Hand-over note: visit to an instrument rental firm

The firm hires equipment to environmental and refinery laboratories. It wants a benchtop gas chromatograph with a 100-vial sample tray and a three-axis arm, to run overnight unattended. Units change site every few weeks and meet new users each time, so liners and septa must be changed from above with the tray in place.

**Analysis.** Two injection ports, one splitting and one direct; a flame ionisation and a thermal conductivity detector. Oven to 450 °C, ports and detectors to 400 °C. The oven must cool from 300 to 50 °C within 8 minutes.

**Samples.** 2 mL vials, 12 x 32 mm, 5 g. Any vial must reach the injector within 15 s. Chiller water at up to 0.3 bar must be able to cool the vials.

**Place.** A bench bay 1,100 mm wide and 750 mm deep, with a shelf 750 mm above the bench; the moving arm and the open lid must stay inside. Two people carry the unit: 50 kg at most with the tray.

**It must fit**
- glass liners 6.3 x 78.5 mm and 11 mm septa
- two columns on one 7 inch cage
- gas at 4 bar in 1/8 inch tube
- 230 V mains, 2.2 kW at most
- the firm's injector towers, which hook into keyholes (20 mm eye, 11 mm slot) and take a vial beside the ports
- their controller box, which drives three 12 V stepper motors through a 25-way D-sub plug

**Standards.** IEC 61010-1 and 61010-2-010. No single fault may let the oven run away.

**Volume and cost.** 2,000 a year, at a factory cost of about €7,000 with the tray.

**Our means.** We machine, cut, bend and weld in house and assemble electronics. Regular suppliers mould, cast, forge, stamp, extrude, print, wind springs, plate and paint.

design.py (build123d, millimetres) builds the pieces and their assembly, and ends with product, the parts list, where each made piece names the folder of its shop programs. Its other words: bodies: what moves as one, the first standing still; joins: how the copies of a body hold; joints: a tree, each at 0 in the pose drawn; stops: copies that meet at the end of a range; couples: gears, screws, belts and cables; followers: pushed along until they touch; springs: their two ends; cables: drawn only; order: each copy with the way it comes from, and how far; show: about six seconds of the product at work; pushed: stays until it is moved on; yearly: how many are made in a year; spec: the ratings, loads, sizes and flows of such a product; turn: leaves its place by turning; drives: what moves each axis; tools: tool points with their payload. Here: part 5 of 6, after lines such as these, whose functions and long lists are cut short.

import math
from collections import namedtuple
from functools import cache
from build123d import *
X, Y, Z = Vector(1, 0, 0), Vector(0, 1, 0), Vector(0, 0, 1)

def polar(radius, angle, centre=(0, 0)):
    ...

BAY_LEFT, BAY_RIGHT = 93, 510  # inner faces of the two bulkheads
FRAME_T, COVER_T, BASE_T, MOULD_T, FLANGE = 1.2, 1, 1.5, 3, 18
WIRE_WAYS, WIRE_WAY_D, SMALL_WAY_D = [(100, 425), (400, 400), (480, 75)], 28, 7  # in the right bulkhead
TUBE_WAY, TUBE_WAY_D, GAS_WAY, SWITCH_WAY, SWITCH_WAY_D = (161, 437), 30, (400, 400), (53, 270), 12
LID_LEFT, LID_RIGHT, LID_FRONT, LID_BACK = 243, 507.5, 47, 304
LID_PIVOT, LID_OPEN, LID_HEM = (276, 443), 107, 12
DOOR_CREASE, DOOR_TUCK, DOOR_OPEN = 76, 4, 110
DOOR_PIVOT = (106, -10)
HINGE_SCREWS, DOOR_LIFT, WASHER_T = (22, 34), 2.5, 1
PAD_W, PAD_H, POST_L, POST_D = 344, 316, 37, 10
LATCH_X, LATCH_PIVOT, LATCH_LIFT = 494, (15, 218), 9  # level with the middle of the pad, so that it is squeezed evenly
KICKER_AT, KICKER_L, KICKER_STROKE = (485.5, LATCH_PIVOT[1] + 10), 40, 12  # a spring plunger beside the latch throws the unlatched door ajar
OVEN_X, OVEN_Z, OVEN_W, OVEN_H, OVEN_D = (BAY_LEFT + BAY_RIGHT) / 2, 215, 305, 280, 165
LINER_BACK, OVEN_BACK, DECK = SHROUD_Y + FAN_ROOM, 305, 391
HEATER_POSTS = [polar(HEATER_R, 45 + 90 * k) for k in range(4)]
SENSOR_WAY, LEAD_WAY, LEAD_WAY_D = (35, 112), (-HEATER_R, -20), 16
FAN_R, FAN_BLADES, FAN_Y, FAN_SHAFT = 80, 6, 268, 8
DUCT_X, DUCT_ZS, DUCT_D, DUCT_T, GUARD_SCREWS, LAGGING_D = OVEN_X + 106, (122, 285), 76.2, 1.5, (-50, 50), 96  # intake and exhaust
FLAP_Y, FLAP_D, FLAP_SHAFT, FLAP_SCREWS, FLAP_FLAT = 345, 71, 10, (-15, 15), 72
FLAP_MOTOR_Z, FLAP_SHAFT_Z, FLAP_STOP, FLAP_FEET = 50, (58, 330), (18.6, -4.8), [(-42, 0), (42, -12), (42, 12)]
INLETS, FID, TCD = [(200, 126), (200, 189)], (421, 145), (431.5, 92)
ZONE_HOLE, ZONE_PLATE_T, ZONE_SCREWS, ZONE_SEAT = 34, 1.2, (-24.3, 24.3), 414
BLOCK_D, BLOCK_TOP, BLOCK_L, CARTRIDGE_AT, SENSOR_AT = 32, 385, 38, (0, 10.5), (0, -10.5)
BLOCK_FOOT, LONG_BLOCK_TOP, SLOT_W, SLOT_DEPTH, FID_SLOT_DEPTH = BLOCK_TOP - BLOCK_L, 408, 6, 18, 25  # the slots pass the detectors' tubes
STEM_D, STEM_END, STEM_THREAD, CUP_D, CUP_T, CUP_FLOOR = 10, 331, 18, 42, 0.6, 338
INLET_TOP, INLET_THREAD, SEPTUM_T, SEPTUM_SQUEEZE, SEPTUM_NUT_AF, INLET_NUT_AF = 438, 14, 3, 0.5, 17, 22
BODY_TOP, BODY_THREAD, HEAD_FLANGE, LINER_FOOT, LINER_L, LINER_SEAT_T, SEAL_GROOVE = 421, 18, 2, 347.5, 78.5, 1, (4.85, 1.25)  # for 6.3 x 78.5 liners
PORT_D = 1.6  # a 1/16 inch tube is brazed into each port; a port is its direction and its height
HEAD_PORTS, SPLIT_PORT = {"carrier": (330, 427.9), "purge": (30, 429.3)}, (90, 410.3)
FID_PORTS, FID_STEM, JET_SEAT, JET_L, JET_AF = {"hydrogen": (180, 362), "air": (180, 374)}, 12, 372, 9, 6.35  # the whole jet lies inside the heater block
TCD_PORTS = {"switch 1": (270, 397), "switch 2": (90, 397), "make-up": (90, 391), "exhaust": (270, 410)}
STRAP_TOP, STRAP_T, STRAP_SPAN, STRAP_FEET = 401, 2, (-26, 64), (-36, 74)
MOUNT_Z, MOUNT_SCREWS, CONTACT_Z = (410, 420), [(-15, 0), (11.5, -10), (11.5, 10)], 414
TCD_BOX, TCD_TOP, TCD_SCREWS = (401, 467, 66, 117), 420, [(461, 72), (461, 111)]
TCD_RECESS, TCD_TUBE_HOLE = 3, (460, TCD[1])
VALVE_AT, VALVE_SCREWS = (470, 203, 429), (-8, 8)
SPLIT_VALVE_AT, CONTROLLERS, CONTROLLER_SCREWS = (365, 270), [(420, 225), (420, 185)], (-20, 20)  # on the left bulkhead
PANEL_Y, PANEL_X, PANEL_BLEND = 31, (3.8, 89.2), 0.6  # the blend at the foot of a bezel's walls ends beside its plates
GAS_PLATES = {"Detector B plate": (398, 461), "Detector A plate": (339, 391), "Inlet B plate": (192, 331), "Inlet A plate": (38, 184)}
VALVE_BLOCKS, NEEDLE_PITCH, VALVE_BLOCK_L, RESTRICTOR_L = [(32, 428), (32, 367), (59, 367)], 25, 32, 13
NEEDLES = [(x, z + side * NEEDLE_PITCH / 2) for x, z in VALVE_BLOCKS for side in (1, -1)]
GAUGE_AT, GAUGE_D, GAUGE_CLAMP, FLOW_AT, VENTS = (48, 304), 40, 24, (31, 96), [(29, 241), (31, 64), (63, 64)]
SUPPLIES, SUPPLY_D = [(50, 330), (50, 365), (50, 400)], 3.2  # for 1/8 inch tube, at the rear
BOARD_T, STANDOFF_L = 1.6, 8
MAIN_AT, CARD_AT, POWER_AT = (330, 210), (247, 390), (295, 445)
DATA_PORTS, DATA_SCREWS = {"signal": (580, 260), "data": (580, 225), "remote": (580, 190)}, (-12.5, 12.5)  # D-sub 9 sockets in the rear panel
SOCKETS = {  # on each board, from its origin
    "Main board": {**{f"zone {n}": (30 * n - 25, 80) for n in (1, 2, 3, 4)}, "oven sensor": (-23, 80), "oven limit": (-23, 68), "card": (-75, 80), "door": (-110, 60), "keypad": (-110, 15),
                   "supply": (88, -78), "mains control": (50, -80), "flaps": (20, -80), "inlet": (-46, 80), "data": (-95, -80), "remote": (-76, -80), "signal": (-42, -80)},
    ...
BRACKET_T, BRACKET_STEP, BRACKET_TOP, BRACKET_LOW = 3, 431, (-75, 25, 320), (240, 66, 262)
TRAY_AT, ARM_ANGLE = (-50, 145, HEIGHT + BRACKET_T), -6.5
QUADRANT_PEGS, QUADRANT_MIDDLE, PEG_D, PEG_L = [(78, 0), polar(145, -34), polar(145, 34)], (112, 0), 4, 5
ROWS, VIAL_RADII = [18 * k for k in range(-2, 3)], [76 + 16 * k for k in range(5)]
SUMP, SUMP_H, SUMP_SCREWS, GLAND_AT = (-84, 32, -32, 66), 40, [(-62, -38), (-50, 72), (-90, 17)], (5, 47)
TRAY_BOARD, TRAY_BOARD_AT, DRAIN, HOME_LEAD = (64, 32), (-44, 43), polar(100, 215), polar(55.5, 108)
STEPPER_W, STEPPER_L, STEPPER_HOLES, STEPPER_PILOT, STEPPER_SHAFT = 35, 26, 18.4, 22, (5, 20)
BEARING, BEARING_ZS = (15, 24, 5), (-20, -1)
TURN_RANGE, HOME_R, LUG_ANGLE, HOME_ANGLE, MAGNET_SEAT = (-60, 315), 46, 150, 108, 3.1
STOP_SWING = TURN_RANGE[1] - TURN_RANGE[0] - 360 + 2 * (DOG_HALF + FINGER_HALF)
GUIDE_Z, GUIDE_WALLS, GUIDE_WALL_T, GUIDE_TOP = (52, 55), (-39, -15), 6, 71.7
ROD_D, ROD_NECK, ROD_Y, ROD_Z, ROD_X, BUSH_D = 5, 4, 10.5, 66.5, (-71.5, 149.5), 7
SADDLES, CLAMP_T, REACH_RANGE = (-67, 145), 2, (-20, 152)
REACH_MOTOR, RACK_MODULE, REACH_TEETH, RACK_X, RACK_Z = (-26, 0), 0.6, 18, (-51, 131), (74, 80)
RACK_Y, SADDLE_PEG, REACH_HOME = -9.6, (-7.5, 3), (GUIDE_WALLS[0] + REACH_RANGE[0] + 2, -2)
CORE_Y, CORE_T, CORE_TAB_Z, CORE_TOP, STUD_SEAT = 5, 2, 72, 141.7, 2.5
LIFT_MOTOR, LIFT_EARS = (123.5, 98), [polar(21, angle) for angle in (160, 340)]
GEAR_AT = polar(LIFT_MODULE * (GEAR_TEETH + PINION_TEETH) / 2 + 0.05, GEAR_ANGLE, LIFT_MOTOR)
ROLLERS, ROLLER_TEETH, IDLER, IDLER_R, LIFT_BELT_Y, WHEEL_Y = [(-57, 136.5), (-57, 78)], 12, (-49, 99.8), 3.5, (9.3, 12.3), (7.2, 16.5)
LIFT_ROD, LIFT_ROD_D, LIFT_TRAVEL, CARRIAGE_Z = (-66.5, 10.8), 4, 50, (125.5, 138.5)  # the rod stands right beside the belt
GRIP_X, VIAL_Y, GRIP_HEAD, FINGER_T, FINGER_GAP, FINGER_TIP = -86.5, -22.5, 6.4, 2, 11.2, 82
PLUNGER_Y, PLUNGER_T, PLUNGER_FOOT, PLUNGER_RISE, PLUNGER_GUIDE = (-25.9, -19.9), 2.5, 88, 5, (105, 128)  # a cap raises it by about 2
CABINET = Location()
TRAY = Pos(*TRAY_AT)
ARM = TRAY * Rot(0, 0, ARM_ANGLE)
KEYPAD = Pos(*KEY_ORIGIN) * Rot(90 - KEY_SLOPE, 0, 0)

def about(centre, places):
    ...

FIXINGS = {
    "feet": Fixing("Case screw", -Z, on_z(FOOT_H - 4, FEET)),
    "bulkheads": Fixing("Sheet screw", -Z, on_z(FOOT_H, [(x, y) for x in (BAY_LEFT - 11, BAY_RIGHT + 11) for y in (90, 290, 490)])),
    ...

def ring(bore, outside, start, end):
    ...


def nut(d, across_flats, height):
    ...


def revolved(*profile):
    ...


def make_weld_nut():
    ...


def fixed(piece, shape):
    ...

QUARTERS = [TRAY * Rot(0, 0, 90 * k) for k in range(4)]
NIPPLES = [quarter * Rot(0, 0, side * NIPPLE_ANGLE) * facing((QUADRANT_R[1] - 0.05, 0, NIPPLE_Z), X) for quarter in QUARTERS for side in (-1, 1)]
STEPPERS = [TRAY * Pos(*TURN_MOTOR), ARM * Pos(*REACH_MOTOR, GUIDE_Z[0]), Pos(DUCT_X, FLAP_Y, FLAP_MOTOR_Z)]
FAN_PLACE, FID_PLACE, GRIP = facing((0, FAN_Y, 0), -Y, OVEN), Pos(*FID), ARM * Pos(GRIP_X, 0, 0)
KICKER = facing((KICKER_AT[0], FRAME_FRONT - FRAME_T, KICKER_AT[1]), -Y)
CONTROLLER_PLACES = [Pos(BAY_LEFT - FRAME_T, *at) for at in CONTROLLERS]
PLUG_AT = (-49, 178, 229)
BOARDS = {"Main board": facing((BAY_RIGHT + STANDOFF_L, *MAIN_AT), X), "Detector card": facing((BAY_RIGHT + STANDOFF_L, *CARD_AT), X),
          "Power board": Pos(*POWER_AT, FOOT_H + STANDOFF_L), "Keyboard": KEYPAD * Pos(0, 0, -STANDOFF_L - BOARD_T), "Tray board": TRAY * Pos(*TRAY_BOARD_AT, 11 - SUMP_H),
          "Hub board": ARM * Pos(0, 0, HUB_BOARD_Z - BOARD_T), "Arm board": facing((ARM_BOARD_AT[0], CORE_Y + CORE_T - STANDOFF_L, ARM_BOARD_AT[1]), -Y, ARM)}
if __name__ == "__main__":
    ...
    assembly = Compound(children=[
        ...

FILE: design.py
        *fixed("Finger nut", nut(2, 4, 1.6)),  # Finger nut
        *fixed("Standoff", ring(3, 4.2, 0, STANDOFF_L)),  # Standoff
        *fixed("Clinch nut M4", revolved((2, -0.9), (2.7, -0.9), (2.7, 0), (3.95, 0), (3.95, 2), (2, 2))),  # Clinch nut M4
        *fixed("Clinch nut M3", revolved((1.5, -0.9), (2.1, -0.9), (2.1, 0), (3.15, 0), (3.15, 1.5), (1.5, 1.5))),  # Clinch nut M3
        *fixed("Stud", ring(0, 4, 0, 16)),  # Stud
        *fixed("Short stud", ring(0, 4, 0, 10)),  # Short stud
        *fixed("Earth tag", ring(4.3, 9, 0, 0.8)),  # Earth tag
        *fixed("Idler nut", nut(2.5, 5, 2)),  # Idler nut
        *fixed("Washer", ring(4.3, 9, 0, 0.8)),  # Washer
        *fixed("Nut M4", nut(4, 7, 3.2)),  # Nut M4
        *fixed("Weld nut", make_weld_nut()),  # Weld nut
        *fixed("Thin nut", nut(10, 16, 5)),  # Thin nut
    ])


# ---- Product

def copies(piece, *numbers):
    return [f"{piece}-{n}" for n in numbers]


def ones(*pieces):
    return [f"{piece}-1" for piece in pieces]


def fixings(name):
    """The copies of one group of fixings."""
    groups, fixing = list(FIXINGS), FIXINGS[name]
    before = sum(len(FIXINGS[other].points) for other in groups[:groups.index(name)] if FIXINGS[other].piece == fixing.piece)
    return copies(fixing.piece, *range(before + 1, before + 1 + len(fixing.points)))


def fixings_of(body):
    return [copy for name, fixing in FIXINGS.items() if fixing.body == body for copy in fixings(name)]


def spot(frame, *point):
    return [round(v, 3) for v in (frame * Pos(*point)).position]


def way(direction, frame=CABINET):
    return [round(v, 5) for v in (frame * Pos(direction)).position - frame.position]


def put(what, direction=None, travel=40, frame=CABINET):
    step = {"put": [what] if isinstance(what, str) else what}
    return step if direction is None else {**step, "from": way(direction, frame), "travel": travel}


def fit(*names, travel=40):
    return [put(fixings(name), FIXINGS[name].out, travel, FIXINGS[name].frame) for name in names]


def group(name, *steps):
    return {"group": name, "steps": list(steps)}


def joined(kind, holder, *others):
    return [[other, holder, kind] for other in others]


def paired(kind, firsts, seconds):
    return [[a, b, kind] for a, b in zip(firsts, seconds)]


def thread(male, d, pitch, start, end):
    return {"male": male, "d": d, "pitch": pitch, "from": list(start), "to": list(end)}


def axial(male, d, pitch, start, end, at=(0, 0)):
    return thread(male, d, pitch, (*at, start), (*at, end))


def made(material, finish, *names, **more):
    return {name: {"folder": name.lower().replace(" ", "_"), "material": material, "finish": finish, **more} for name in names}


def unit(what, finish, material, grams, **more):
    return {"bought": what, "finish": finish, "material": material, "grams": grams, **more}


def hinge(name, on, at, axis, span=None, **more):
    return {"name": name, "type": "hinge", "on": on, "moves": name, "at": at, "axis": axis, **({"range": list(span)} if span else {}), **more}


PAINT, PLASTIC, DARK, BLACK = "#b9b4a8 paint", "#bdb8ad plastic", "#35312f paint", "#262628 plastic"
STEEL, S355, STAINLESS, ALUMINIUM, SHEET_ALUMINIUM = "steel DC01", "structural steel S355", "stainless steel 304", "aluminium 6061-T6", "aluminium 5052-H32"
STEPPER = "hybrid stepper motor NEMA 14, 35 x 26, 1.8 deg, 12 V 0.4 A, 0.14 N m"
LIFT_STEPPER = "can-stack stepper motor 35 x 22, 7.5 deg, 12 V 0.25 A, 0.025 N m"
FAN_MOTOR = "induction motor 230 V 60 W, 1400 rpm, 0.2 N m, with thermal cut-out"
FLOW_CONTROLLER, GAUGE = "carrier gas flow controller 0-200 mL/min, panel mount, knurled stem", "pressure gauge 40 mm, 0-2 bar, panel mount"
KICKER_UNIT = "long-stroke spring plunger M10x1, 20 to 30 N over 12 mm, all stainless, 250 C"
FIBRE = "ceramic fibre blanket, cut to size"
SIX, FOUR = range(1, 7), range(1, 5)

pieces = {
    **made("galvanised steel DX51D", "zinc steel", "Base", "Left bulkhead", "Right bulkhead", "Oven back", "Deck", "Flap bracket", "Valve bracket", "Fork clip", "Gauge clamp"),
    **made(STEEL, PAINT, "Rear panel", "Left top", "Rear top", "Right cover", "Lid", "Lid strip", "Door skin"),
    **made(S355, PAINT, "Door lug"),
    **made(S355, "zinc steel", "Lid bracket", "Hinge bracket"),
    **made(STEEL, "zinc steel", "Latch", "Strike", "Rod clamp"),
    **made(STAINLESS, "stainless steel", "Oven front", "Liner", "Liner roof", "Liner back", "Shroud", "Baffle", "Fan", "Duct", "Duct guard", "Flap", "Door pan", "Column hanger", "Zone plate",
           "Side shield", "Interconnect clamp", "Interconnect", "Slide rod", "Lift rod", "Pad retainer", "Latch stud", "Insulation cup", "Liner seat", "Duct plate"),
    **made(STAINLESS, "stainless steel", "Post", "Door post", threads=[axial(False, 4, 0.7, 0, 10), axial(False, 4, 0.7, POST_L, POST_L - 10)]),
    **made(STAINLESS, "stainless steel", "Fan hub", "Flap shaft", "Thermal strap", "Collector"),
    **made(STAINLESS, "stainless steel", "Inlet body", threads=[axial(True, STEM_D, 1, STEM_END, STEM_END + STEM_THREAD), axial(True, BODY_THREAD, 1, BODY_TOP, ZONE_SEAT + 0.5)]),
    **made(STAINLESS, "stainless steel", "Inlet head", threads=[axial(True, INLET_THREAD, 1, INLET_TOP, INLET_TOP - 7.5)]),
    **made("brass C360", "brass", "Inlet nut", threads=[axial(False, BODY_THREAD, 1, -6, 0.2)]),
    **made(STAINLESS, "stainless steel", "TCD cell"),
    **made(STAINLESS, "stainless steel", "TCD stem", threads=[axial(True, STEM_D, 1, STEM_END, STEM_END + STEM_THREAD)]),
    **made(STAINLESS, "stainless steel", "FID base", threads=[axial(True, STEM_D, 1, STEM_END, STEM_END + STEM_THREAD), axial(True, 16, 1, MOUNT_Z[0] - 4, STRAP_TOP), axial(False, 5, 0.8, JET_SEAT - 2, JET_SEAT - 7)]),
    **made("stainless steel 303", "stainless steel", "Jet", threads=[axial(True, 5, 0.8, -6, -1.3)]),
    **made("stainless steel 303", "stainless steel", "Collector housing", threads=[axial(True, 18, 1, MOUNT_Z[0] + 20, MOUNT_Z[1] - 0.5)]),
    **made("stainless steel 303", "stainless steel", "Hinge pin", "Lid pin", "Wheel stud", "Igniter housing"),
    **made("stainless steel 303", "stainless steel", "Idler stud", threads=[axial(True, 2.5, 0.45, -3, 0.8)]),
    **made("brass C360", "brass", "Spanner nut", threads=[axial(False, 16, 1, 0, 3.5)]),
    **made("brass C360", "brass", "Ring nut", threads=[axial(False, 18, 1, 0, 3)]),
    **made("brass C360", "brass", "Top nut", threads=[axial(False, 18, 1, 0, 6)]),
    **made("brass C360", "brass", "Needle", threads=[axial(True, 6, 0.5, -14, -5)]),
    **made("brass C360", "brass", "Valve block", threads=[thread(False, d, pitch, (0, start, z), (0, end, z)) for z in (-NEEDLE_PITCH / 2, NEEDLE_PITCH / 2)
                                                        for d, pitch, start, end in ((6, 0.5, 4, 15), (5, 0.8, VALVE_BLOCK_L, VALVE_BLOCK_L - 6))]),
    **made(ALUMINIUM, "green anodised aluminium", "Septum nut", threads=[axial(False, INLET_THREAD, 1, -7, 1)]),
    **made(ALUMINIUM, "aluminium", "Spindle", threads=[axial(True, BEARING[0], 1, BEARING_ZS[0] - 7, BEARING_ZS[0])]),
    **made(ALUMINIUM, "aluminium", "Heater block", "Long block", "Collector mount", "Bearing housing", "Bearing spacer"),
    **made(SHEET_ALUMINIUM, "aluminium", "Tray bracket", "Arm core", "Deck cover"),
    **made(SHEET_ALUMINIUM, DARK, *GAS_PLATES, "Key panel", "Pocket plate", "Pocket strip"),
    **made("aluminium A380", "aluminium", "TCD cover", "FID cover", "Guide"),
    **made("PTFE", "white plastic", "Insulator", "Chimney"),
    **made("PC-ABS V0", PLASTIC, "Left cover", "Top rail", "Gas bezel", "Keypad bezel"),
    **made("ABS", PLASTIC, "Tray base", "Sump", "Hub cover", "Left arm half", "Right arm half", "Gripper cover"),
    **made("ABS", BLACK, "Knob"),
    **made("PP", BLACK, "Quadrant", "Quadrant floor", "Nipple"),
    **made("PA6-GF30", BLACK, "Saddle"),

    **made("PA6", "white plastic", "Reach pinion", "Lift pinion", "Plunger"),
    **made("acetal (POM)", "white plastic", "Hub", "Rack", "Lift gear", "Roller", "Idler", "Stop ring"),
    **made("PA6", BLACK, "Carriage"),
    **made("acetal (POM)", BLACK, "Outer finger", "Inner finger"),
    **made("silicone", "#c9c4bb plastic", "Key mat"),
    **made("spring steel", "steel", "Latch spring"),
    **made(STAINLESS, "stainless steel", "Plunger spring"),
    **made("FR4", "green plastic", "Main board", "Detector card", "Power board", "Keyboard", "Tray board", "Hub board", "Arm board"),
    **made(STAINLESS, "stainless steel", "Direct body", threads=[axial(True, STEM_D, 1, STEM_END, STEM_END + STEM_THREAD), axial(True, INLET_THREAD, 1, INLET_TOP, INLET_TOP - 7.5)]),
    **made(STAINLESS, "stainless steel", "Needle guide", "Intake duct"),
    **made("galvanised steel DX51D", "zinc steel", "Tube clip"),
    "Stepper": unit(STEPPER, "blackened steel", "steel", 130, threads=[axial(False, 3, 0.5, 0, -5.5, polar(STEPPER_HOLES, 45 + 90 * k)) for k in range(4)]),
    "Stepper rotor": unit(STEPPER, "steel", "steel", 6.5),
    "Lift motor": unit(LIFT_STEPPER, "zinc steel", "steel", 83),
    "Lift rotor": unit(LIFT_STEPPER, "steel", "steel", 1.7),
    "Fan motor": unit(FAN_MOTOR, "dark grey paint", "steel", 2150),
    "Fan rotor": unit(FAN_MOTOR, "steel", "steel", 50),
    "Turn pulley": unit("timing pulley GT2, 15 teeth, 5 mm D bore", "aluminium", "aluminium", 3),
    "Turn belt": unit("timing belt GT2, 264 x 6", "black rubber", "rubber", 2),
    "Lift belt": unit("timing belt GT2, 460 x 3", "black rubber", "rubber", 2),
    "Outer ring": {"bought": "BEARING 6802"},
    "Inner ring": {"bought": "BEARING 6802"},
    "Lock nut": unit("bearing lock nut KM2, M15x1", "steel", "steel", 10, threads=[axial(False, BEARING[0], 1, 0, -5)]),
    "Bushing": unit("dry polymer sleeve bearing 5 x 7 x 6", "#d9cf9f plastic", "acetal", 0.2),
    "Hall sensor": unit("unipolar Hall switch 5 V, on at 15 mT, off at 7 mT, TO-92S, on three leads", "black plastic", "epoxy", 0.2),  # faces its magnet's south pole
    "Magnet": {"bought": "MAGNET 3x2"},
    "Door magnet": {"bought": "MAGNET 10x4"},
    "Clip": {"bought": "DIN6799 3.2"},
    "Cable gland": {"bought": "GLAND M16"},
    "Gland nut": unit("gland lock nut M16x1.5", "black plastic", "PA6", 1, threads=[axial(False, 16, 1.5, 0, 4)]),
    "Tray plug": unit("D-sub 25 plug with hood, 3 A a pin", "#8d8d88 plastic", "zinc", 45),
    "Thumb knob": unit("knurled thumb nut M4, high type, 24 across", "#4a4b4f plastic", "steel", 12, threads=[axial(False, 4, 0.7, 0, 8)]),
    "Foot": unit("rubber foot 30 x 20, screw-on", "black rubber", "rubber", 14),
    "Grommet": unit("snap bushing for a 28 mm hole", "black plastic", "PA6", 1),
    "Spindle sleeve": unit("flanged PTFE sleeve 10 x 8", "white plastic", "PTFE", 2.6),
    "Switch bushing": unit("snap bushing for a 12 mm hole in 1.2 mm", "black plastic", "PA6", 0.2),
    "Lead tube": unit("flanged steatite lead-through 16 x 12 x 33", "#e8e4da paint", "ceramic", 9),
    "Weld nut": unit("projection weld nut DIN 929 M4, stainless", "stainless steel", "stainless steel", 1.5, threads=[axial(False, 4, 0.7, -0.55, 3.5)]),
    "Light pipe": unit("press-in light pipe 3 x 7", "clear", "polycarbonate", 0.1),
    "Hinge washer": {"bought": "NYLON M5"},
    "Door switch": unit("magnetic door switch, reed contact 48 V 0.5 A, moulded in epoxy, 150 C", "black plastic", "epoxy", 10),
    "Side insulation": unit(FIBRE, "#e8e4da felt", "ceramic fibre", 740),
    "Floor insulation": unit(FIBRE, "#e8e4da felt", "ceramic fibre", 600),
    "Roof insulation": unit(FIBRE, "#e8e4da felt", "ceramic fibre", 280),
    "Rear insulation": unit(FIBRE, "#e8e4da felt", "ceramic fibre", 380),
    "Door insulation": unit(FIBRE, "#e8e4da felt", "ceramic fibre", 600),
    "Duct lagging": unit("ceramic fibre pipe section 76 x 10, cut to length", "#e8e4da felt", "ceramic fibre", 70),
    "Cup packing": unit(FIBRE, "#e8e4da felt", "ceramic fibre", 1.5),
    "Kicker": unit(KICKER_UNIT, "stainless steel", "stainless steel", 38, threads=[axial(True, 10, 1, 0, -8)]),
    "Kicker pin": unit(KICKER_UNIT, "stainless steel", "stainless steel", 12),
    "Door pad": unit("ceramic fibre pad 25 thick in woven glass cloth, cut to size", "#e3ddcf fabric", "ceramic fibre", 450),
    "Oven heater": unit("open-coil heater on ceramic posts, 230 V 1600 W, cut out at 480 C by its limit sensor", "#6d6660 paint", "ceramic", 190, threads=[thread(False, 4, 0.7, (x, 0, z), (x, 10, z)) for x, z in HEATER_POSTS]),
    "Oven sensor": unit("Pt100 probe 3 x 36 with a weld collar, 500 C", "stainless steel", "stainless steel", 1.6),
    "Cartridge heater": unit("cartridge heater 1/4 x 1.5 inch, 40 V 70 W", "stainless steel", "stainless steel", 8),
    "Zone sensor": unit("Pt100 probe 1/8 x 1.5 inch, 500 C", "stainless steel", "stainless steel", 2),
    "Column": unit("two capillary columns 30 m x 0.53 on one 7 inch wire cage", "copper", "glass", 60),
    "Column nut": unit("column nut M10x1 with graphite ferrule", "brass", "brass", 8, threads=[axial(False, STEM_D, 1, 0, 6)]),
    "Glass liner": unit("glass inlet liner 6.3 x 78.5", "clear", "glass", 3),
    "Direct liner": unit("glass direct-injection liner 6.3 x 78.5, with a press-tight taper and a side hole", "clear", "glass", 3),
    "Septum": unit("silicone septum 11 mm, 350 C", "#b5533c rubber", "silicone", 0.3),
    "TCD filament": unit("thermal conductivity filament on a header", "stainless steel", "stainless steel", 1.4),
    "Collector gasket": unit("flat gasket 10 x 15 x 1.2", "#b5533c rubber", "silicone", 0.2),
    "Spring washer": unit("wave spring washer 12.3 x 16", "stainless steel", "stainless steel", 0.3),
    "Glow plug": unit("glow plug igniter 2 V 2 A, M4", "stainless steel", "stainless steel", 2, threads=[axial(True, 4, 0.7, 0, -2.5)]),
    "Contact probe": unit("PTFE-sleeved conductor with a spring contact tip", "white plastic", "PTFE", 4),
    "Vent trap": unit("split vent trap 16 x 136, charcoal", "aluminium", "aluminium", 40),
    "Solenoid valve": unit("three-way solenoid valve 12 V 2 W", "#5a3328 plastic", "brass", 110, threads=[thread(False, 3, 0.5, (11, 14, d), (11, 7, d)) for d in VALVE_SCREWS]),
    **{name: unit(f"electronic {name.lower()} 0-2 bar, 12 V 2 W, set by 0-2.5 V, 1/16 inch compression ports", "aluminium", "aluminium", 75,
                  threads=[thread(False, 3, 0.5, (0, d, 0), (-7, d, 0)) for d in CONTROLLER_SCREWS]) for name in ("Pressure controller", "Back-pressure controller")},
    **{name: unit(f"compression fitting 1/16 inch, M5 with face seal, with a frit for {flow} mL/min", "stainless steel", "stainless steel", 6, threads=[axial(True, 5, 0.8, 0, -4.5)])
       for name, flow in (("Fine restrictor", 30), ("Coarse restrictor", 400))},
    "Flow controller": unit(FLOW_CONTROLLER, "brass", "brass", 260, threads=[axial(True, 10, 1, 0, 10)]),
    "Flow stem": unit(FLOW_CONTROLLER, "stainless steel", "stainless steel", 7),
    "Gauge": unit(GAUGE, "chrome", "steel", 70, threads=[axial(True, 10, 1, -24, -36)]),
    "Gauge dial": unit(GAUGE, "white paint", "aluminium", 3),
    "Gas fitting": unit("reducing bulkhead compression union, 1/8 inch outside to 1/16 inch inside, M10x1", "nickel", "brass", 12, threads=[axial(True, 10, 1, 0, -14)]),
    "Split fitting": unit("bulkhead compression union 1/16 inch, M10x1", "nickel", "brass", 12, threads=[axial(True, 10, 1, 0, -14)]),
    "Vent fitting": unit("bulkhead compression union 1/16 inch with a sintered restrictor for 3 mL/min, M10x1", "nickel", "brass", 12, threads=[axial(True, 10, 1, 0, -14)]),
    "Needle seal": {"bought": "ORING 6x1", "material": "rubber FKM"},
    "Liner seal": unit("flexible graphite ring 6.4 x 9.6 x 1.5, 450 C", "#3b3c3f paint", "graphite", 0.07),  # drawn as the inlet head presses it
    "Display": unit("one-line vacuum fluorescent display module, 5 V 0.2 A", "#15162a plastic", "glass", 35),
    "Shield can": unit("board shield can 20 x 20 x 3, tinned steel", "nickel", "steel DC01", 1),
    "Transformer": unit("mains transformer 230 V to 40 V, 500 VA, with bridge rectifier and thermal fuse", "dark grey paint", "steel", 6200),
    "Mains inlet": unit("mains inlet IEC 60320 C20, 250 V 16 A, snap-in", "black plastic", "PA6", 20),
    "Mains switch": unit("two-pole rocker switch 250 V 16 A, snap-in", "black plastic", "PA6", 15),
    "Data port": unit("D-sub 9 panel socket with M3 clinch nuts, 3 A a pin", "nickel", "steel", 7, threads=[thread(False, 3, 0.5, (d, 0, 0), (d, -4, 0)) for d in DATA_SCREWS]),
    "Earth tag": unit("toothed earth ring terminal M4", "brass", "brass", 0.35),
    **{name: {"bought": standard} for name, standard in {
        "Case screw": "TAPPING 3.5x9.5", "Sheet screw": "TAPPING 3.5x6.5", "Plastic screw": "TAPPING 2.9x9.5", "Shell screw": "TAPPING 2.9x13", "Rack screw": "TAPPING 2.2x6.5",
        "Screw M3x14": "ISO7045 M3x14", "Screw M3x16": "ISO7045 M3x16", "Screw M3x35": "ISO7045 M3x35", "Idler nut": "ISO4032 M2.5",
        "Countersunk screw": "ISO10642 M3x8", "Finger bolt": "ISO7045 M2x12", "Finger nut": "ISO4032 M2",
        "Standoff": "STANDOFF M3x8", "Clinch nut M4": "CLINCH M4", "Clinch nut M3": "CLINCH M3", "Stud": "STUD M4x16", "Short stud": "STUD M4x10", "Washer": "ISO7089 M4", "Nut M4": "ISO4032 M4"}.items()},
    **{name: {"bought": standard, "material": "stainless steel", "finish": "stainless steel"} for name, standard in {  # these see the oven's heat
        "Screw M3x6": "ISO7045 M3x6", "Screw M4x8": "ISO7045 M4x8", "Screw M4x16": "ISO7045 M4x16", "Screw M4x25": "ISO4762 M4x25", "Fan set screw": "ISO4026 M4x6", "Mount set screw": "ISO4026 M3x10", "Thin nut": "ISO4035 M10x1"}.items()},
}

bodies = {
    "frame": ones("Base"),
    "hub": [*ones("Spindle", "Hub", "Guide", "Hub cover", "Lock nut", "Bearing spacer", "Spindle sleeve", "Hub board", "Magnet"), *copies("Inner ring", 1, 2), *copies("Bushing", *FOUR), "Hall sensor-2", "Stepper-2", *fixings_of("hub")],
    "arm": [*ones("Arm core", "Rack", "Left arm half", "Right arm half", "Arm board", "Lift motor", "Lift belt", "Lift rod", "Idler stud"), *copies("Wheel stud", 1, 2, 3), "Magnet-2", "Hall sensor-3",
            *[copy for piece in ("Slide rod", "Saddle", "Rod clamp", "Clip") for copy in copies(piece, 1, 2)], *fixings_of("arm")],
    "gripper": [*ones("Carriage", "Outer finger", "Inner finger", "Gripper cover", "Plunger spring"), "Magnet-3", "Hall sensor-4", *fixings_of("gripper")],
    "plunger": ["Plunger-1", "Magnet-4"],
    "turn rotor": ones("Stepper rotor", "Turn pulley"),
    "reach rotor": ["Stepper rotor-2", "Reach pinion-1"],
    "lift rotor": ones("Lift rotor", "Lift pinion"),
    "lift gear": ones("Lift gear"),
    **{f"roller {n}": copies("Roller", n) for n in (1, 2)},
    "idler": ones("Idler"),
    "stop ring": ones("Stop ring"),
    "fan": ones("Fan", "Fan hub", "Fan set screw", "Fan rotor"),
    "flaps": ["Flap shaft-1", *copies("Flap", 1, 2), "Stepper rotor-3", *fixings_of("flaps")],
    "door": [*ones("Door skin", "Door insulation", "Door pan", "Door pad", "Latch stud", "Latch spring", "Door magnet"), *copies("Door lug", 1, 2), *copies("Door post", *FOUR),
             *copies("Pad retainer", *FOUR), "Clip-3", *fixings_of("door")],
    "latch": ones("Latch"),
    "kicker": ones("Kicker pin"),
    "lid": ones("Lid", "Lid strip"),
    **{f"valve {n}": [f"Needle-{n}", f"Knob-{n}"] for n in SIX},
    "flow knob": ["Flow stem-1", "Knob-7"],
}

ACROSS = way(Y, ARM)
joints = [
    {**hinge("turn", "frame", list(TRAY_AT), [0, 0, 1], TURN_RANGE), "moves": "hub"},
    {"name": "reach", "type": "slide", "on": "hub", "moves": "arm", "at": spot(ARM, REACH_MOTOR[0], 0, ROD_Z), "axis": way(-X, ARM), "range": list(REACH_RANGE)},
    {"name": "lift", "type": "slide", "on": "arm", "moves": "gripper", "at": spot(ARM, *LIFT_ROD, CARRIAGE_Z[0]), "axis": [0, 0, 1], "range": [-LIFT_TRAVEL, 0]},  # over the quadrants the controller stops at PICK_LIFT
    {"name": "plunger", "type": "slide", "on": "gripper", "moves": "plunger", "at": spot(GRIP, 0, VIAL_Y, CARRIAGE_Z[0]), "axis": [0, 0, 1], "range": [0, PLUNGER_RISE]},
    hinge("turn rotor", "frame", spot(STEPPERS[0], 0, 0, 0), [0, 0, 1]),
    hinge("reach rotor", "hub", spot(STEPPERS[1], 0, 0, 0), [0, 0, 1]),
    hinge("lift rotor", "arm", spot(ARM, LIFT_MOTOR[0], CORE_Y, LIFT_MOTOR[1]), ACROSS),
    hinge("lift gear", "arm", spot(ARM, GEAR_AT[0], WHEEL_Y[0], GEAR_AT[1]), ACROSS),
    *[hinge(f"roller {n}", "arm", spot(ARM, x, WHEEL_Y[0], z), ACROSS) for n, (x, z) in enumerate(ROLLERS, 1)],
    hinge("idler", "arm", spot(ARM, IDLER[0], WHEEL_Y[0], IDLER[1]), ACROSS),
    hinge("stop ring", "frame", list(TRAY_AT), [0, 0, 1], (0, STOP_SWING)),
    hinge("fan", "frame", [OVEN_X, FAN_Y, OVEN_Z], [0, 1, 0]),
    hinge("flaps", "frame", [DUCT_X, FLAP_Y, FLAP_MOTOR_Z], [0, 0, 1], (0, 90)),
    hinge("door", "frame", [*DOOR_PIVOT, OVEN_Z], [0, 0, -1], (0, DOOR_OPEN), after={"latch": LATCH_LIFT}, holds_by="hand"),
    hinge("latch", "door", [LATCH_X, *LATCH_PIVOT], [1, 0, 0], (0, LATCH_LIFT)),
    {"name": "kicker", "type": "slide", "on": "frame", "moves": "kicker", "at": spot(KICKER, 0, 0, KICKER_L), "axis": [0, -1, 0], "range": [0, KICKER_STROKE]},  # its spring and stops lie inside the unit
    hinge("lid", "frame", [LID_LEFT, *LID_PIVOT], [-1, 0, 0], (0, LID_OPEN), holds_by="hand"),
    *[{"name": f"valve {n}", "type": "screw", "on": "frame", "moves": f"valve {n}", "at": [x, PANEL_Y, z], "axis": [0, -1, 0], "pitch": 0.5, "range": [0, 720],
       "holds_by": [f"Needle seal-{n}", f"Needle-{n}"]} for n, (x, z) in enumerate(NEEDLES, 1)],
    hinge("flow knob", "frame", [FLOW_AT[0], PANEL_Y, FLOW_AT[1]], [0, -1, 0], holds_by=ones("Flow controller", "Flow stem")),  # a multi-turn stem whose stops lie inside the unit
]

ZONE_BLOCKS = ["Long block-1", "Long block-2", "Heater block-1", "Long block-3"]
BASE_INSERTS, CORE_INSERTS = ["power posts", "flap bracket studs", "transformer studs", "earth studs"], ["arm posts", "motor nuts", "clamp nuts"]
joins = [
    *joined("snap", "Right bulkhead-1", *copies("Grommet", 1, 2, 3)), *joined("snap", "Left bulkhead-1", *copies("Grommet", 4, 5)),
    ["Switch bushing-1", "Right bulkhead-1", "snap"],
    *[join for sheet, names in (("Right bulkhead", ["board posts"]), ("Oven front", ["frame earth studs"]), ("Base", BASE_INSERTS), ("Rear panel", ["panel earth studs"]), ("Door skin", ["door earth studs"]),
                                ("Flap bracket", ["flap stop"]), ("Deck", ["deck nuts", "tcd nuts"]), ("Oven back", ["fan studs"]), ("Tray bracket", ["tray studs"]), ("Arm core", CORE_INSERTS))
      for name in names for join in joined("press", f"{sheet}-1", *fixings(name))],  # self-clinching
    *joined("press", "Key panel-1", *fixings("key posts"), *copies("Light pipe", 1, 2, 3)),
    *joined("snap", "Rear panel-1", "Mains inlet-1", "Mains switch-1"),
    *joined("weld", "Door skin-1", *copies("Door lug", 1, 2), *copies("Door post", *FOUR)), ["Lid strip-1", "Lid-1", "weld"],
    ["Latch stud-1", "Door skin-1", "weld"], ["Door magnet-1", "Door skin-1", "glue"],
    *joined("weld", "Liner-1", *ones("Oven front", "Liner roof", "Liner back")),
    *joined("weld", "Liner back-1", "Baffle-1", *fixings("shroud nuts")), *joined("weld", "Duct plate-1", *ones("Intake duct", "Duct")),
    *joined("weld", "Thermal strap-1", *fixings("strap nuts")),
    *joined("glue", "Oven back-1", *copies("Lead tube", 1, 2)),  # bedded in ceramic cement
    *joined("weld", "Liner roof-1", *fixings("hanger nuts"), *copies("Insulation cup", *FOUR)),
    *joined("rests", "Base-1", "Floor insulation-1", *copies("Side insulation", 1, 2)),
    ["Roof insulation-1", "Liner roof-1", "rests"], ["Column-1", "Column hanger-1", "rests"], *joined("weld", "Shroud-1", *copies("Oven sensor", 1, 2)), ["Fan-1", "Fan hub-1", "weld"],
    *paired("weld", ones("Direct body", "Inlet body", "TCD cell"), copies("Zone plate", 1, 2, 3)),
    ["TCD stem-1", "TCD cell-1", "braze"],  # nickel filler, in a vacuum furnace
    *[[f"{piece}-{n}", block, "rests"] for piece in ("Cartridge heater", "Zone sensor") for n, block in enumerate(ZONE_BLOCKS, 1)],
    ["TCD filament-1", "TCD cell-1", "weld"], ["Chimney-1", "Igniter housing-1", "rests"], ["Contact probe-1", "Interconnect-1", "crimp"],
    ["FID cover-1", "Thermal strap-1", "rests"], *[["Vent trap-1", clip, "rests"] for clip in copies("Fork clip", 1, 2)],
    *joined("glue", "Gas bezel-1", *ones(*GAS_PLATES)),
    *paired("press", copies("Knob", *range(1, 8)), [*copies("Needle", *SIX), "Flow stem-1"]),
    *joined("glue", "Keypad bezel-1", *ones("Key panel", "Pocket plate", "Pocket strip")), ["Display-1", "Keyboard-1", "solder"], ["Shield can-1", "Detector card-1", "solder"],
    *paired("weld", copies("Quadrant", *FOUR), copies("Quadrant floor", *FOUR)),
    *joined("rests", "Tray base-1", *copies("Quadrant floor", *FOUR)),
    *[[f"Nipple-{n}", f"Quadrant-{(n + 1) // 2}", "weld"] for n in range(1, 9)],
    *joined("press", "Bearing housing-1", *copies("Outer ring", 1, 2)),
    *joined("press", "Spindle-1", *copies("Inner ring", 1, 2), "Spindle sleeve-1"),
    *joined("press", "Guide-1", *copies("Bushing", *FOUR)),
    ["Turn pulley-1", "Stepper rotor-1", "press"],
    *paired("glue", ones("Reach pinion", "Lift pinion"), ["Stepper rotor-2", "Lift rotor-1"]),  # the shaft's flat carries the torque
    *paired("glue", copies("Hall sensor", *FOUR), ones("Tray base", "Guide", "Left arm half", "Carriage")),
    ["Magnet-1", "Hub-1", "press"], *paired("glue", copies("Magnet", 2, 3, 4), ones("Arm core", "Carriage", "Plunger")),
    *joined("press", "Arm core-1", *copies("Wheel stud", 1, 2, 3)),
    *paired("snap", copies("Clip", *range(1, 8)), ["Lift rod-1", "Lift rod-1", "Latch stud-1", *copies("Hinge pin", 1, 2), *copies("Lid pin", 1, 2)]),
    ["Gripper cover-1", "Carriage-1", "glue"],  # the fingers spring aside on a vial
]


def heated_zone(n):
    """A heater block with its cartridge and sensor goes on at the bench, so that no plug has to pass a hole."""
    return [group(f"block {n}", put(ZONE_BLOCKS[n - 1]), put([f"Cartridge heater-{n}", f"Zone sensor-{n}"], Z, 50)), put(f"@block {n}", -Z, 90), put(fixings("zone nuts")[n - 1], -Z)]


# In the tray and arm, machine screws, nuts and the lock nut go in with thread-locker
order = [
    put("Base-1"), *fit(*BASE_INSERTS), put(copies("Foot", *FOUR), -Z), *fit("feet"),
    group("left wall", put("Left bulkhead-1"), put(["Solenoid valve-2", *ones("Pressure controller", "Back-pressure controller")], -X), *fit("inlet controls")), put("@left wall", Z, 60),
    group("right wall", put("Right bulkhead-1"), *fit("board posts")), put("@right wall", Z, 60), *fit("bulkheads"),
    group("flap drive", put("Flap bracket-1"), *fit("flap stop"), put(["Stepper-3", "Stepper rotor-3"], -Z, 60), *fit("flap motor")), put("@flap drive", Z, 480), *fit("flap bracket rings", "flap bracket nuts"),
    put("Floor insulation-1", Z, 480),
    group("oven", put("Oven front-1"), *fit("frame earth studs", "frame earth rings", "frame earth nuts"), put(ones("Kicker", "Kicker pin"), -Y), *fit("kicker nut"), put("Liner-1", Y), put("Liner roof-1", Z),
          *[group(f"cup {n}", put(f"Insulation cup-{n}"), put(f"Cup packing-{n}", Z)) for n in FOUR], *[put(f"@cup {n}", -Z) for n in FOUR], put("Liner back-1", Y), put("Baffle-1", -Y), *fit("shroud nuts", "hanger nuts"), put("Rear insulation-1", Y),
          group("oven back", put("Oven back-1"), *fit("fan studs")), put("@oven back", Y), put(copies("Lead tube", 1, 2), Y),
          group("ducts", put("Duct plate-1"), put(ones("Intake duct", "Duct"), -Y, 220)), put("@ducts", Y, 90), *fit("duct plate"), put(copies("Duct lagging", 1, 2), Y, 220)),
    put("@oven", Z, 480), *fit("oven sill"), put(copies("Hinge bracket", 1, 2), -Y, 80), *fit("hinges"), put(copies("Side insulation", 1, 2), Z, 480), put("Roof insulation-1", Z, 130),
    group("deck", put("Deck-1"), *fit("deck nuts", "tcd nuts"), put(copies("Post", 1, 2), Z), *fit("post feet")), put("@deck", Z, 100), *fit("left wall", "hinge corner", "right wall"),
    put([*copies("Grommet", 1, 2, 3), "Switch bushing-1"], X), put(copies("Grommet", 4, 5), -X),
    put(ones("Fan motor", "Fan rotor"), Y, 280), *fit("fan washers", "fan nuts"),
    group("fan", put("Fan hub-1"), put("Fan-1", Y), put("Fan set screw-1", X, 100)), put("@fan", -Y, 260),
    group("shroud", put("Shroud-1"), put("Oven heater-1", Y, 70), *fit("heater"), put(copies("Oven sensor", 1, 2), -Y)), {"put": ["@shroud"], "path": [[0, -15, 0], [0, 0, -8.5], [0, -250, 0]]}, *fit("shroud"),
    put("Flap shaft-1", Z, 420), *fit("flap arm"), put(copies("Flap", 1, 2), Y, 180), *fit("flaps", travel=180),
    put("Power board-1", Z), *fit("power board"), put("Transformer-1", Z, 460), *fit("transformer rings", "transformer nuts", "earth rings", "earth nuts"),
    put("Main board-1", X), group("card", put("Detector card-1"), put("Shield can-1", X)), put("@card", X), *fit("boards"),
    *[step for n, body in enumerate(ones("Direct body", "Inlet body"), 1) for step in (group(f"inlet {n}", put(f"Zone plate-{n}"), put(body, Z, 90), *heated_zone(n)), put(f"@inlet {n}", Z, 140))],
    group("cell", put("TCD cell-1"), put("TCD stem-1", -Z)),
    group("tcd", put("Zone plate-3"), put("@cell", Z, 100), put("TCD filament-1", Z), *heated_zone(4)), put("@tcd", Z, 140), *fit("zones"), put("TCD cover-1", Z, 80), *fit("tcd cover"),
    group("fid", put("Thermal strap-1"), *fit("strap nuts"), put("FID base-1", -Z), put("Spanner nut-1", Z), put("Jet-1", Z), *heated_zone(3)), put("@fid", Z, 140), *fit("strap"), put(copies("Side shield", 1, 2), Z, 80), *fit("shields"),
    put(copies("Column nut", *FOUR), -Z),
    put("Collector gasket-1", Z, 70),
    group("collector", put("Collector housing-1"), put("Collector mount-1", Z), put("Ring nut-1", Z), put("Insulator-1", Z), put("Collector-1", Z), put("Insulator-2", Z),
          put("Igniter housing-1", Z), put("Spring washer-1", Z), put("Top nut-1", Z), put("Chimney-1", Z)),
    put("@collector", Z, 70), *fit("collector"), put("Glow plug-1", X, 20),
    group("interconnect", put("Interconnect-1"), put("Contact probe-1", X, 110)), put("Interconnect clamp-1", Z, 70), *fit("interconnect"), put("@interconnect", X, 110), put("Mount set screw-1", Y, 20), put("FID cover-1", Z, 80),
    put("Deck cover-1", Z, 80), *fit("deck cover"), put(["Tube clip-1", *copies("Fork clip", 1, 2)], Z, 80), *fit("clips"),
    group("solenoid", put("Valve bracket-1"), put("Solenoid valve-1", -Y), *fit("solenoid")), put("@solenoid", Z, 80), *fit("valve bracket"), put("Vent trap-1", Z, 50),
    put("Column hanger-1", -Z, 30), {"put": fixings("hanger"), "path": [[0, 0, -30], [40, 0, 0], [0, -260, 0]]}, {"put": ["Column-1"], "path": [[0, 0, 12], [0, -140, 0]]},
    *[group(f"valves {n}", put(f"Valve block-{n}"), put(copies("Needle seal", 2 * n - 1, 2 * n), -Y), put(copies("Needle", 2 * n - 1, 2 * n), -Y), put(outlets, Y))
      for n, outlets in enumerate((copies("Fine restrictor", 1, 2), ["Fine restrictor-3", "Coarse restrictor-1"], ["Fine restrictor-4", "Coarse restrictor-2"]), 1)],
    group("gas panel", put("Gas bezel-1"), *[put(f"@valves {n}", Y) for n in (1, 2, 3)], *fit("valve blocks"), put(ones(*GAS_PLATES), -Y),
          put(ones("Flow controller", "Flow stem"), Y), *fit("flow nut"), put(copies("Knob", *range(1, 8)), -Y), put(ones("Gauge", "Gauge dial"), -Y, 80),
          put("Gauge clamp-1", Y), *fit("gauge nut"), put([*copies("Vent fitting", 1, 2), "Split fitting-1"], -Y, 50), *fit("vent nuts")),
    put("@gas panel", -Y, 80), {"put": fixings("gas bezel"), "path": [[0, 45, 0], [0, 0, 12], [-120, 0, 0]]},
    put("Strike-1", -Y), *fit("strike"), put("Door switch-1", -Y), *fit("door switch"), put("Hinge washer-1", Z, 10),
    group("door", put("Door skin-1"), put("Door lug-1", Z), put("Door lug-2", -Z), put(copies("Door post", *FOUR), Y), put("Door magnet-1", Y),
          *fit("door earth studs", "door earth rings", "door earth nuts", travel=15),
          group("latch", put("Latch stud-1"), put("Latch-1", -X), put("Clip-3", Z), put("Latch spring-1", -Y)), {"put": ["@latch"], "path": [[-1.5, 0, 0], [0, 60, 0]]},
          put("Door insulation-1", Y, 50), put("Door pan-1", Y, 50), put("Door pad-1", Y), put(copies("Pad retainer", *FOUR), Y), *fit("door pad")),
    {"put": ["@door"], "path": [[0, 0, DOOR_LIFT - 0.2], [0, -90, 0]]}, put("Hinge washer-2", -X, 12), put("Hinge washer-3", -X, 12), put("Hinge washer-4", Z, 10),
    put(copies("Hinge pin", 1, 2), Z, 15), put(copies("Clip", 4, 5), -X, 12),
    put("Top rail-1", Z, 60), *fit("rail"),
    group("keypad", put("Key panel-1"), *fit("key posts"), put(copies("Light pipe", 1, 2, 3), Z, 20, KEYPAD), put("Key mat-1", -Z, 20, KEYPAD), group("keyboard", put("Keyboard-1"), put("Display-1", Z, 20, KEYPAD)), put("@keyboard", -Z, 20, KEYPAD), *fit("keyboard")),
    group("keypad bay", put("Keypad bezel-1"), put(ones("Pocket plate", "Pocket strip"), -Y), put("@keypad", -Y, 60)), put("@keypad bay", -Y, 80), *fit("keypad bezel"),
    put(copies("Lid bracket", 1, 2), Z, 80), *fit("lid brackets"), group("lid", put("Lid-1"), put("Lid strip-1", -Z)), put("@lid", Z), put("Lid pin-1", -X, 15), put("Lid pin-2", X, 20), put(copies("Clip", 6, 7), Y, 60),
    group("rear panel", put("Rear panel-1"), *fit("panel earth studs", "panel earth rings", "panel earth nuts"), put([*ones("Mains inlet", "Mains switch"), *copies("Gas fitting", 1, 2, 3)], Y),
          put(copies("Data port", 1, 2, 3), -Y), *fit("supply nuts", "data ports"), put(copies("Duct guard", 1, 2), Y), *fit("duct guards")), put("@rear panel", Y, 240), *fit("rear panel"),
    put("Rear top-1", Z), *fit("rear top left", "rear top right"), put("Left top-1", Z), *fit("left top"), put("Left cover-1", -X), *fit("left cover"),
    put("Right cover-1", Z, 460), *fit("right cover", "right cover top"),
    group("tray bracket", put("Tray bracket-1"), *fit("tray studs")), put("@tray bracket", Z, 60), *fit("post heads"),
    group("gripper", put("Carriage-1"), put("Magnet-3", -Y, frame=ARM), put("Hall sensor-4", X, 8, ARM),
          group("plunger", put("Plunger-1"), put("Magnet-4", X, 8, ARM)), put("@plunger", -Y, frame=ARM), put("Plunger spring-1", Z), put("Outer finger-1", -X, frame=ARM), put("Inner finger-1", X, 8, ARM), *fit("fingers"), *fit("finger nuts", travel=8),
          put("Gripper cover-1", Z, 50)),
    group("arm", put("Arm core-1"), *fit(*CORE_INSERTS, travel=5), put("Rack-1", -Z), *fit("rack"), put("Arm board-1", -Y, frame=ARM), *fit("arm board"), put("Magnet-2", -Z),
          put("@gripper", -X, frame=ARM), put("Lift rod-1", Z, 80), put(copies("Clip", 1, 2), Y, 20, ARM),
          put([*ones("Lift gear", "Idler"), *copies("Roller", 1, 2)], Y, frame=ARM), put([*copies("Wheel stud", 1, 2, 3), "Idler stud-1"], Y, frame=ARM), *fit("idler nut"),
          {"put": ["Lift belt-1"], "in_place": "wound"},  # an endless belt, slipped over its wheels with the idler slack, before the pinion closes the way round the gear
          group("lift motor", put(ones("Lift motor", "Lift rotor")), put("Lift pinion-1", Y, frame=ARM)), put("@lift motor", -Y, frame=ARM), *fit("lift motor"),  # the pinion passes the core's pilot hole
          group("left half", put("Left arm half-1"), put("Hall sensor-3", Y, frame=ARM)), put("@left half", -Y, frame=ARM), *fit("core"), put("Right arm half-1", Y, frame=ARM), *fit("arm shell")),
    group("guide", put("Guide-1"), put(copies("Bushing", 1, 2), -X, frame=ARM), put(copies("Bushing", 3, 4), X, frame=ARM), put("Hall sensor-2", Z), put(["Stepper-2", "Stepper rotor-2"], -Z),
          *fit("reach motor"), put("Reach pinion-1", Z), put("Hub board-1", -Z), *fit("hub board")),
    group("hub", put("Spindle-1"), put("Spindle sleeve-1", Z, 50), put("Hub-1", Z), *fit("spindle"), put("Magnet-1", -Z), put("@guide", Z), *fit("guide")),
    group("housing", put("Bearing housing-1"), put(["Outer ring-1", "Inner ring-1"], -Z), put("Bearing spacer-1", Z), put(["Outer ring-2", "Inner ring-2"], Z)),
    group("sump", put("Sump-1"), put("Cable gland-1", -Z), put("Gland nut-1", Z), put("Tray board-1", Z), *fit("tray board")),
    group("tray", put("Tray base-1"), put("@housing", -Z), *fit("housing"), put(ones("Stepper", "Stepper rotor"), -Z), *fit("turn motor"), put("Turn pulley-1", Z), put(ones("Hall sensor", "Stop ring"), Z),
          {"put": ["Turn belt-1"], "in_place": "wound"},  # an endless belt, laid in loose and tightened with the motor once the hub is in
          put("@hub", Z, 70), put("Lock nut-1", -Z), put("Hub cover-1", Z, 50), *fit("hub cover"), put(copies("Slide rod", 1, 2), X, 150, ARM), put(copies("Saddle", 1, 2), Z),
          put("@arm", Z),  # the flex's free end hangs from the arm, and is first locked in the hub board's socket through the guide's window
          put(copies("Rod clamp", 1, 2), -Z, 5), {"put": fixings("rod clamps"), "path": [[0, 0, -18], way(-200 * Y, ARM)]}, put("@sump", -Z), *fit("sump")),
    put("@tray", Z, 70), *fit("tray washers", "tray nuts", travel=20),
    *[step for n, quarter in enumerate(QUARTERS, 1) for step in (
        group(f"quadrant {n}", put(f"Quadrant floor-{n}"), put(f"Quadrant-{n}", Z),
              *[put(f"Nipple-{2 * n - 1 + k}", Z, 20, NIPPLES[2 * n - 2 + k]) for k in (0, 1)]),
        {"put": [f"@quadrant {n}"], "path": [[0, 0, 2 * PEG_L], way(130 * X, quarter)]})],
    put(copies("Thumb knob", 1, 2), Z), put("Tray plug-1", -Z),
    # The liners go in last, through the tray bracket's holes, as they are changed in service
    put("Direct liner-1", Z, 100), put("Needle guide-1", Z), put("Liner seat-1", Z, 100), put("Glass liner-1", Z, 100), put("Liner seal-1", Z),
    group("head", put("Inlet head-1"), put("Inlet nut-1", Z)), put("@head", Z), put(copies("Septum", 1, 2), Z), put(copies("Septum nut", 1, 2), Z),
]


def run(*points, body="frame", frame=CABINET):
    return [(body, (frame * Pos(*point)).position) for point in points]


def socket(board, name, body="frame", side=1):
    """The last stretch of a lead, square into its socket."""
    return run(*[(*SOCKETS[board][name], BOARD_T / 2 + side * rise) for rise in (8, 1.5)], body=body, frame=BOARDS[board])


def cable(d, finish, *runs):
    stops = [stop for stretch in runs for stop in stretch]
    legs = [(b - a).normalized() for (_, a), (_, b) in zip(stops, stops[1:])]
    ways = [(before + after).normalized() for before, after in zip(legs[:1] + legs, legs + legs[-1:])]
    return {"d": d, "finish": finish, "through": [[body, [round(v, 2) for v in point], [round(v, 3) for v in ahead]] for (body, point), ahead in zip(stops, ways)]}


def leads(count, d, finish, pitch, *runs):
    """Several leads side by side."""
    return [cable(d, finish, *[[(body, point + pitch * (k - (count - 1) / 2)) for body, point in stretch] for stretch in runs]) for k in range(count)]


def through_wall(x, hole, dy=0, dz=0, sense=1):
    return run(*[(x + sense * step, hole[0] + dy, hole[1] + dz) for step in (-10, 10)])


def to_main(hole, dy, dz, name, drop=-1):
    """Through a bushing of the right bulkhead, and round to a socket of the main board."""
    u, v = about(MAIN_AT, [SOCKETS["Main board"][name]])[0]
    return through_wall(BAY_RIGHT, hole, dy, dz) + run((556 + dz, (hole[0] + dy + u) / 2, (hole[1] + dz + v) / 2 - 6 * drop), (540, u, v - 4 * drop)) + socket("Main board", name)


def to_card(dy, dz, name):
    u, v = about(CARD_AT, [SOCKETS["Detector card"][name]])[0]
    return through_wall(BAY_RIGHT, WIRE_WAYS[0], dy, dz) + run((544 + dz, (WIRE_WAYS[0][0] + u) / 2, 410 + dz), (537, u - 3, v)) + socket("Detector card", name)


def out_of_block(zone, lead, way=1):
    """A lead rises from a long block, and leaves by an open side of the zone plate."""
    x, y = zone[0] + lead[1], zone[1]
    return run((x, y, LONG_BLOCK_TOP), (x, y + 4 * way, LONG_BLOCK_TOP + 2.3), (x, y + 14 * way, LONG_BLOCK_TOP + 2))


def block_port(n, outlet):
    x, z = NEEDLES[n - 1]
    back = PANEL_Y + MOULD_T
    if outlet:
        return run(*[(x, back + VALVE_BLOCK_L + RESTRICTOR_L + d, z) for d in (0, 10)])
    return run((x - 15, back + 50, z), (x - 14, back + 21, z), (x - 8, back + 17, z))


def controller_port(n, end):
    """The front (-1) or rear end of a pressure controller, from outside."""
    return run(*[(-13, end * d, 0) for d in (42, 30)], frame=CONTROLLER_PLACES[n])


def head_port(name, side):
    """From under the tray bracket, round its right edge in a loop that lets the head be lifted and laid aside, and down into the bracket's hole."""
    (angle, z), (x, y), top = HEAD_PORTS[name], INLETS[1], BRACKET_STEP + 3
    loop = [(150, 192 - side, 422), (196, 220 - 2 * side, 420), (245, 228 - 2 * side, 418), (275, 232 - 2 * side, 417), (287 - 3 * side, 214, 423), (281 - 4 * side, y + 4 + 9 * side, top - 3), (248, y + 11 * side, top)]
    return run(*loop, (*polar(23, angle, (x, y)), top), (*polar(17, angle, (x, y)), top - 2)) + port((x, y), (angle, z), INLET_THREAD / 2)


def into_fid(name, rise):
    """Through the shield's notch, and down the slot in the block at the radius rise."""
    x, y, z = FID[0] - rise, FID[1], FID_PORTS[name][1]
    return run((x + 0.5, y + 18, 396.6), (x + 0.5, y + 9, 392.6), (x, y + 2, BLOCK_TOP + 2), (x, y, z + 5.5), (x + 1.5, y, z + 1.5), (FID[0] - FID_STEM / 2, y, z))

def into_cell(name, top_hole=False):
    """Through the cover, round the zone plate's leg, and along the slot in the block."""
    angle, z = TCD_PORTS[name]
    side, level, (x, y) = math.sin(math.radians(angle)), max(z, DECK + 3), TCD_TUBE_HOLE
    inside = [(TCD[0] + dx, TCD[1] + side * dy, level + dz) for dx, dy, dz in ((38, 4, 5), (29, 7, 4), (23, 17, 2), (12, 21, 0), (2.5, 20.5, 0), (0, 16, -0.5))]
    entry = [(x + 18, y + 2, TCD_TOP - 2), (x + 7, y + 1, TCD_TOP + 4), (x, y, TCD_TOP - 1), (x - 2, y + side * 6, TCD_TOP - 13)] if top_hole else inside[:2]
    return run(*entry, *inside[2:]) + port(TCD, TCD_PORTS[name], STEM_D / 2)


def harness(k, name):
    """One of three cables to the hub. Each lies under the spindle as a loose spiral of two and a half turns, which winds and unwinds with the hub; it is drawn at rest"""
    z, core = -30 - 2.5 * k, polar(1.6, 120 * k)
    spiral = [(*polar(25.5 - 0.9 * n, 150 + 60 * n), z) for n in range(16)]
    return cable(2.2, WIRE, socket("Tray board", "arm")[::-1], in_tray((-31, 27, -17 - 2.5 * k), (-24, 20, z + 5), *spiral, (*polar(7, 90), z + 0.5), (*core, -26), (*core, -15)),
                 in_hub((*core, 10), (*core, 20)), socket("Hub board", name, "hub", -1))


def port(zone, place, radius):
    angle, z = place
    return run(*[(*polar(r, angle, zone), z) for r in (radius + 5, radius)])


def under_bracket(dy):
    """Through the left bulkhead's bushing, and down under the tray bracket."""
    return run(*[(BAY_LEFT + dx, TUBE_WAY[0] + dy, TUBE_WAY[1] - dz) for dx, dz in ((-10, 7), (1, 8.5), (10, 11.5), (27, 15))])


def vent(n):
    return run(*[(VENTS[n][0], PANEL_Y + d, VENTS[n][1]) for d in (28, 13)])


def tube(*runs):
    return cable(PORT_D, "stainless steel", *runs)


def over(radius, angle, beside=0):
    """Turn and reach that bring the fingers to a vial's place, or so far beside it."""
    across = beside - VIAL_Y
    return {"turn": round(angle - 180 - ARM_ANGLE - math.degrees(math.asin(across / radius)), 1), "reach": round(math.sqrt(radius**2 - across**2) + GRIP_X, 1)}


WIRE, SLEEVE, EARTH, RIBBON = "black rubber", "#d8d0c4 fabric", "#7aa832 plastic", "#8f9094 plastic"  # the sleeves are glass braid
CARRIER, HYDROGEN, AIR = (z for x, z in SUPPLIES)
GAUGE_TEE = (44, 200, 380)
LEAD_HOLE, VIAL = about((OVEN_X, OVEN_Z), [LEAD_WAY])[0], (VIAL_RADII[3], 270 + ROWS[1])
TRAY_COIL = [(-63, 207, 355), (-57, 217, 299), (-41, 216, 242), (-34, 235, 175), (-55, 243, 118), (-107, 242, 86), (-144, 240, 109), (-148, 238, 172), (-126, 236, 234), (-95, 232, 267),
             (-53, 226, 266), (-27, 222, 219), (-19, 210, 151), (-30, 183, 120), (-55, 162, 123), (-79, 153, 180), (-91, 143, 244), (-85, 164, 275), (-59, 188, 276), (-37, 204, 223),
             (-29, 212, 152), (-63, 222, 91), (-111, 218, 98), (-141, 214, 156), (-144, 208, 230), (-110, 198, 297), (-65, 190, 310), (-41, 179, 283), (-48, 178, 243), PLUG_AT]
in_tray, in_hub, in_arm = (lambda *points, body=body, frame=frame: run(*points, body=body, frame=frame) for body, frame in (("frame", TRAY), ("hub", ARM), ("arm", ARM)))

# Supply rails
#   230 V, 10 A: inlet, two-pole switch, and on the power board a fuse and a relay in each pole; oven heater (7 A, triac), fan motor (0.4 A), transformer (2.2 A).
#     The earth wire has its own stud on the base; rear panel, fan motor and door have their own earth leads.
#   40 V rms full-wave (65 V crest at most), 7 A: transformer and its rectifier, fused on the main board; four 70 W cartridges, each on a 100 V MOSFET and its own
#     sleeved cable, with the leads of its Pt100. Comparators open a relay in this rail if a zone passes 450 C or its sensor fails, whatever the controller does.
#   12 V, twice 1.6 A, and 5 V 0.5 A: converters on the main board. One feeds the flap stepper (A4988), relays, keyboard and display;
#     the other the two pressure controllers and the split solenoid (0.5 A), and over the bus cable the detector card.
#   Detector card: electrometer floating on the collector's 200 V, each on a linear regulator of its own, glow plug regulator (2 V, 2 A), filament bridge (9 V, 50 mA), solenoid driver (12 V, 0.2 A).
#   Rear sockets: both detectors' signals for an integrator (0 to 2.5 V), RS-232 data, and start and ready for the sampler's controller.
#   Oven trip: a second Pt100 on the shroud has its own cable and comparators, and a second MOSFET in the coil circuit of the power board's relays. They cut both poles
#     of the heater, whatever the controller does, if the oven passes 480 C, that sensor is open or shorted, or the control sensor is shorted, until the mains are switched off.
#   Stop: the door's reed switch lies in the coil circuit of the power board's relays, so an open door cuts the fan and both poles of the heater.
#   Tray, 12 V 2.1 A and 5 V 30 mA: from the sampler's controller box, which holds the three microstepping drivers, through the D-sub plug to the tray board.
#     At rest they drop to a third of the current (1 W a motor). Turn stepper (0.4 A a phase) and its Hall switch plug in there; three cables through the hollow
#     spindle feed the hub board, for the reach stepper (0.4 A), its Hall switch and the flat flex; the flex folds along the arm to the arm board,
#     for the lift stepper (0.25 A) and the Hall switches of lift and vial.
cables = [
    cable(8, "#8e9083 rubber", in_tray((*GLAND_AT, 8 - SUMP_H), (*GLAND_AT, -12 - SUMP_H), (*GLAND_AT, -28 - SUMP_H)), run(*TRAY_COIL)),
    cable(3, WIRE, in_tray((*GLAND_AT, 8 - SUMP_H), (1, 46, -17), (-10, 44.5, -10), (-21, 43.2, -13)), socket("Tray board", "host")),
    cable(3, WIRE, in_tray((-66, 12.5, -15), (-68, 21, -12), (-60, 31, -13)), socket("Tray board", "motor")),
    *leads(3, 0.8, WIRE, Vector(1.4, 0.7), in_tray((*polar(HOME_R, HOME_ANGLE), 12.5), (*polar(HOME_R + 5.5, HOME_ANGLE), 12.8), (*HOME_LEAD, 9), (*HOME_LEAD, 3), (*HOME_LEAD, -3), (-24, 53, -8), (-37, 54, -12)), socket("Tray board", "home")),
    *[harness(k, name) for k, name in enumerate(("sensors", "lift coils", "reach coils"))],
    cable(3, WIRE, in_hub((-13.6, 12.4, 32), (-6, 17, 29), (8, 18, 28)), socket("Hub board", "motor", "hub", -1)),
    *leads(3, 0.8, WIRE, 0.9 * Z, in_hub((GUIDE_WALLS[0] + 1.5, REACH_HOME[1], GUIDE_TOP - 0.6), (-34.5, -1, 69), (-33.5, 5, 60), (-26, 12.5, 57.4), (-21, 15, 57.4), (-19, 19.2, 57.2), (-10, 19.4, 57.2), (-6, 17.5, 53), (-5, 16.5, 40), (-2, 16, 33)),
          socket("Hub board", "reach home", "hub", -1)),
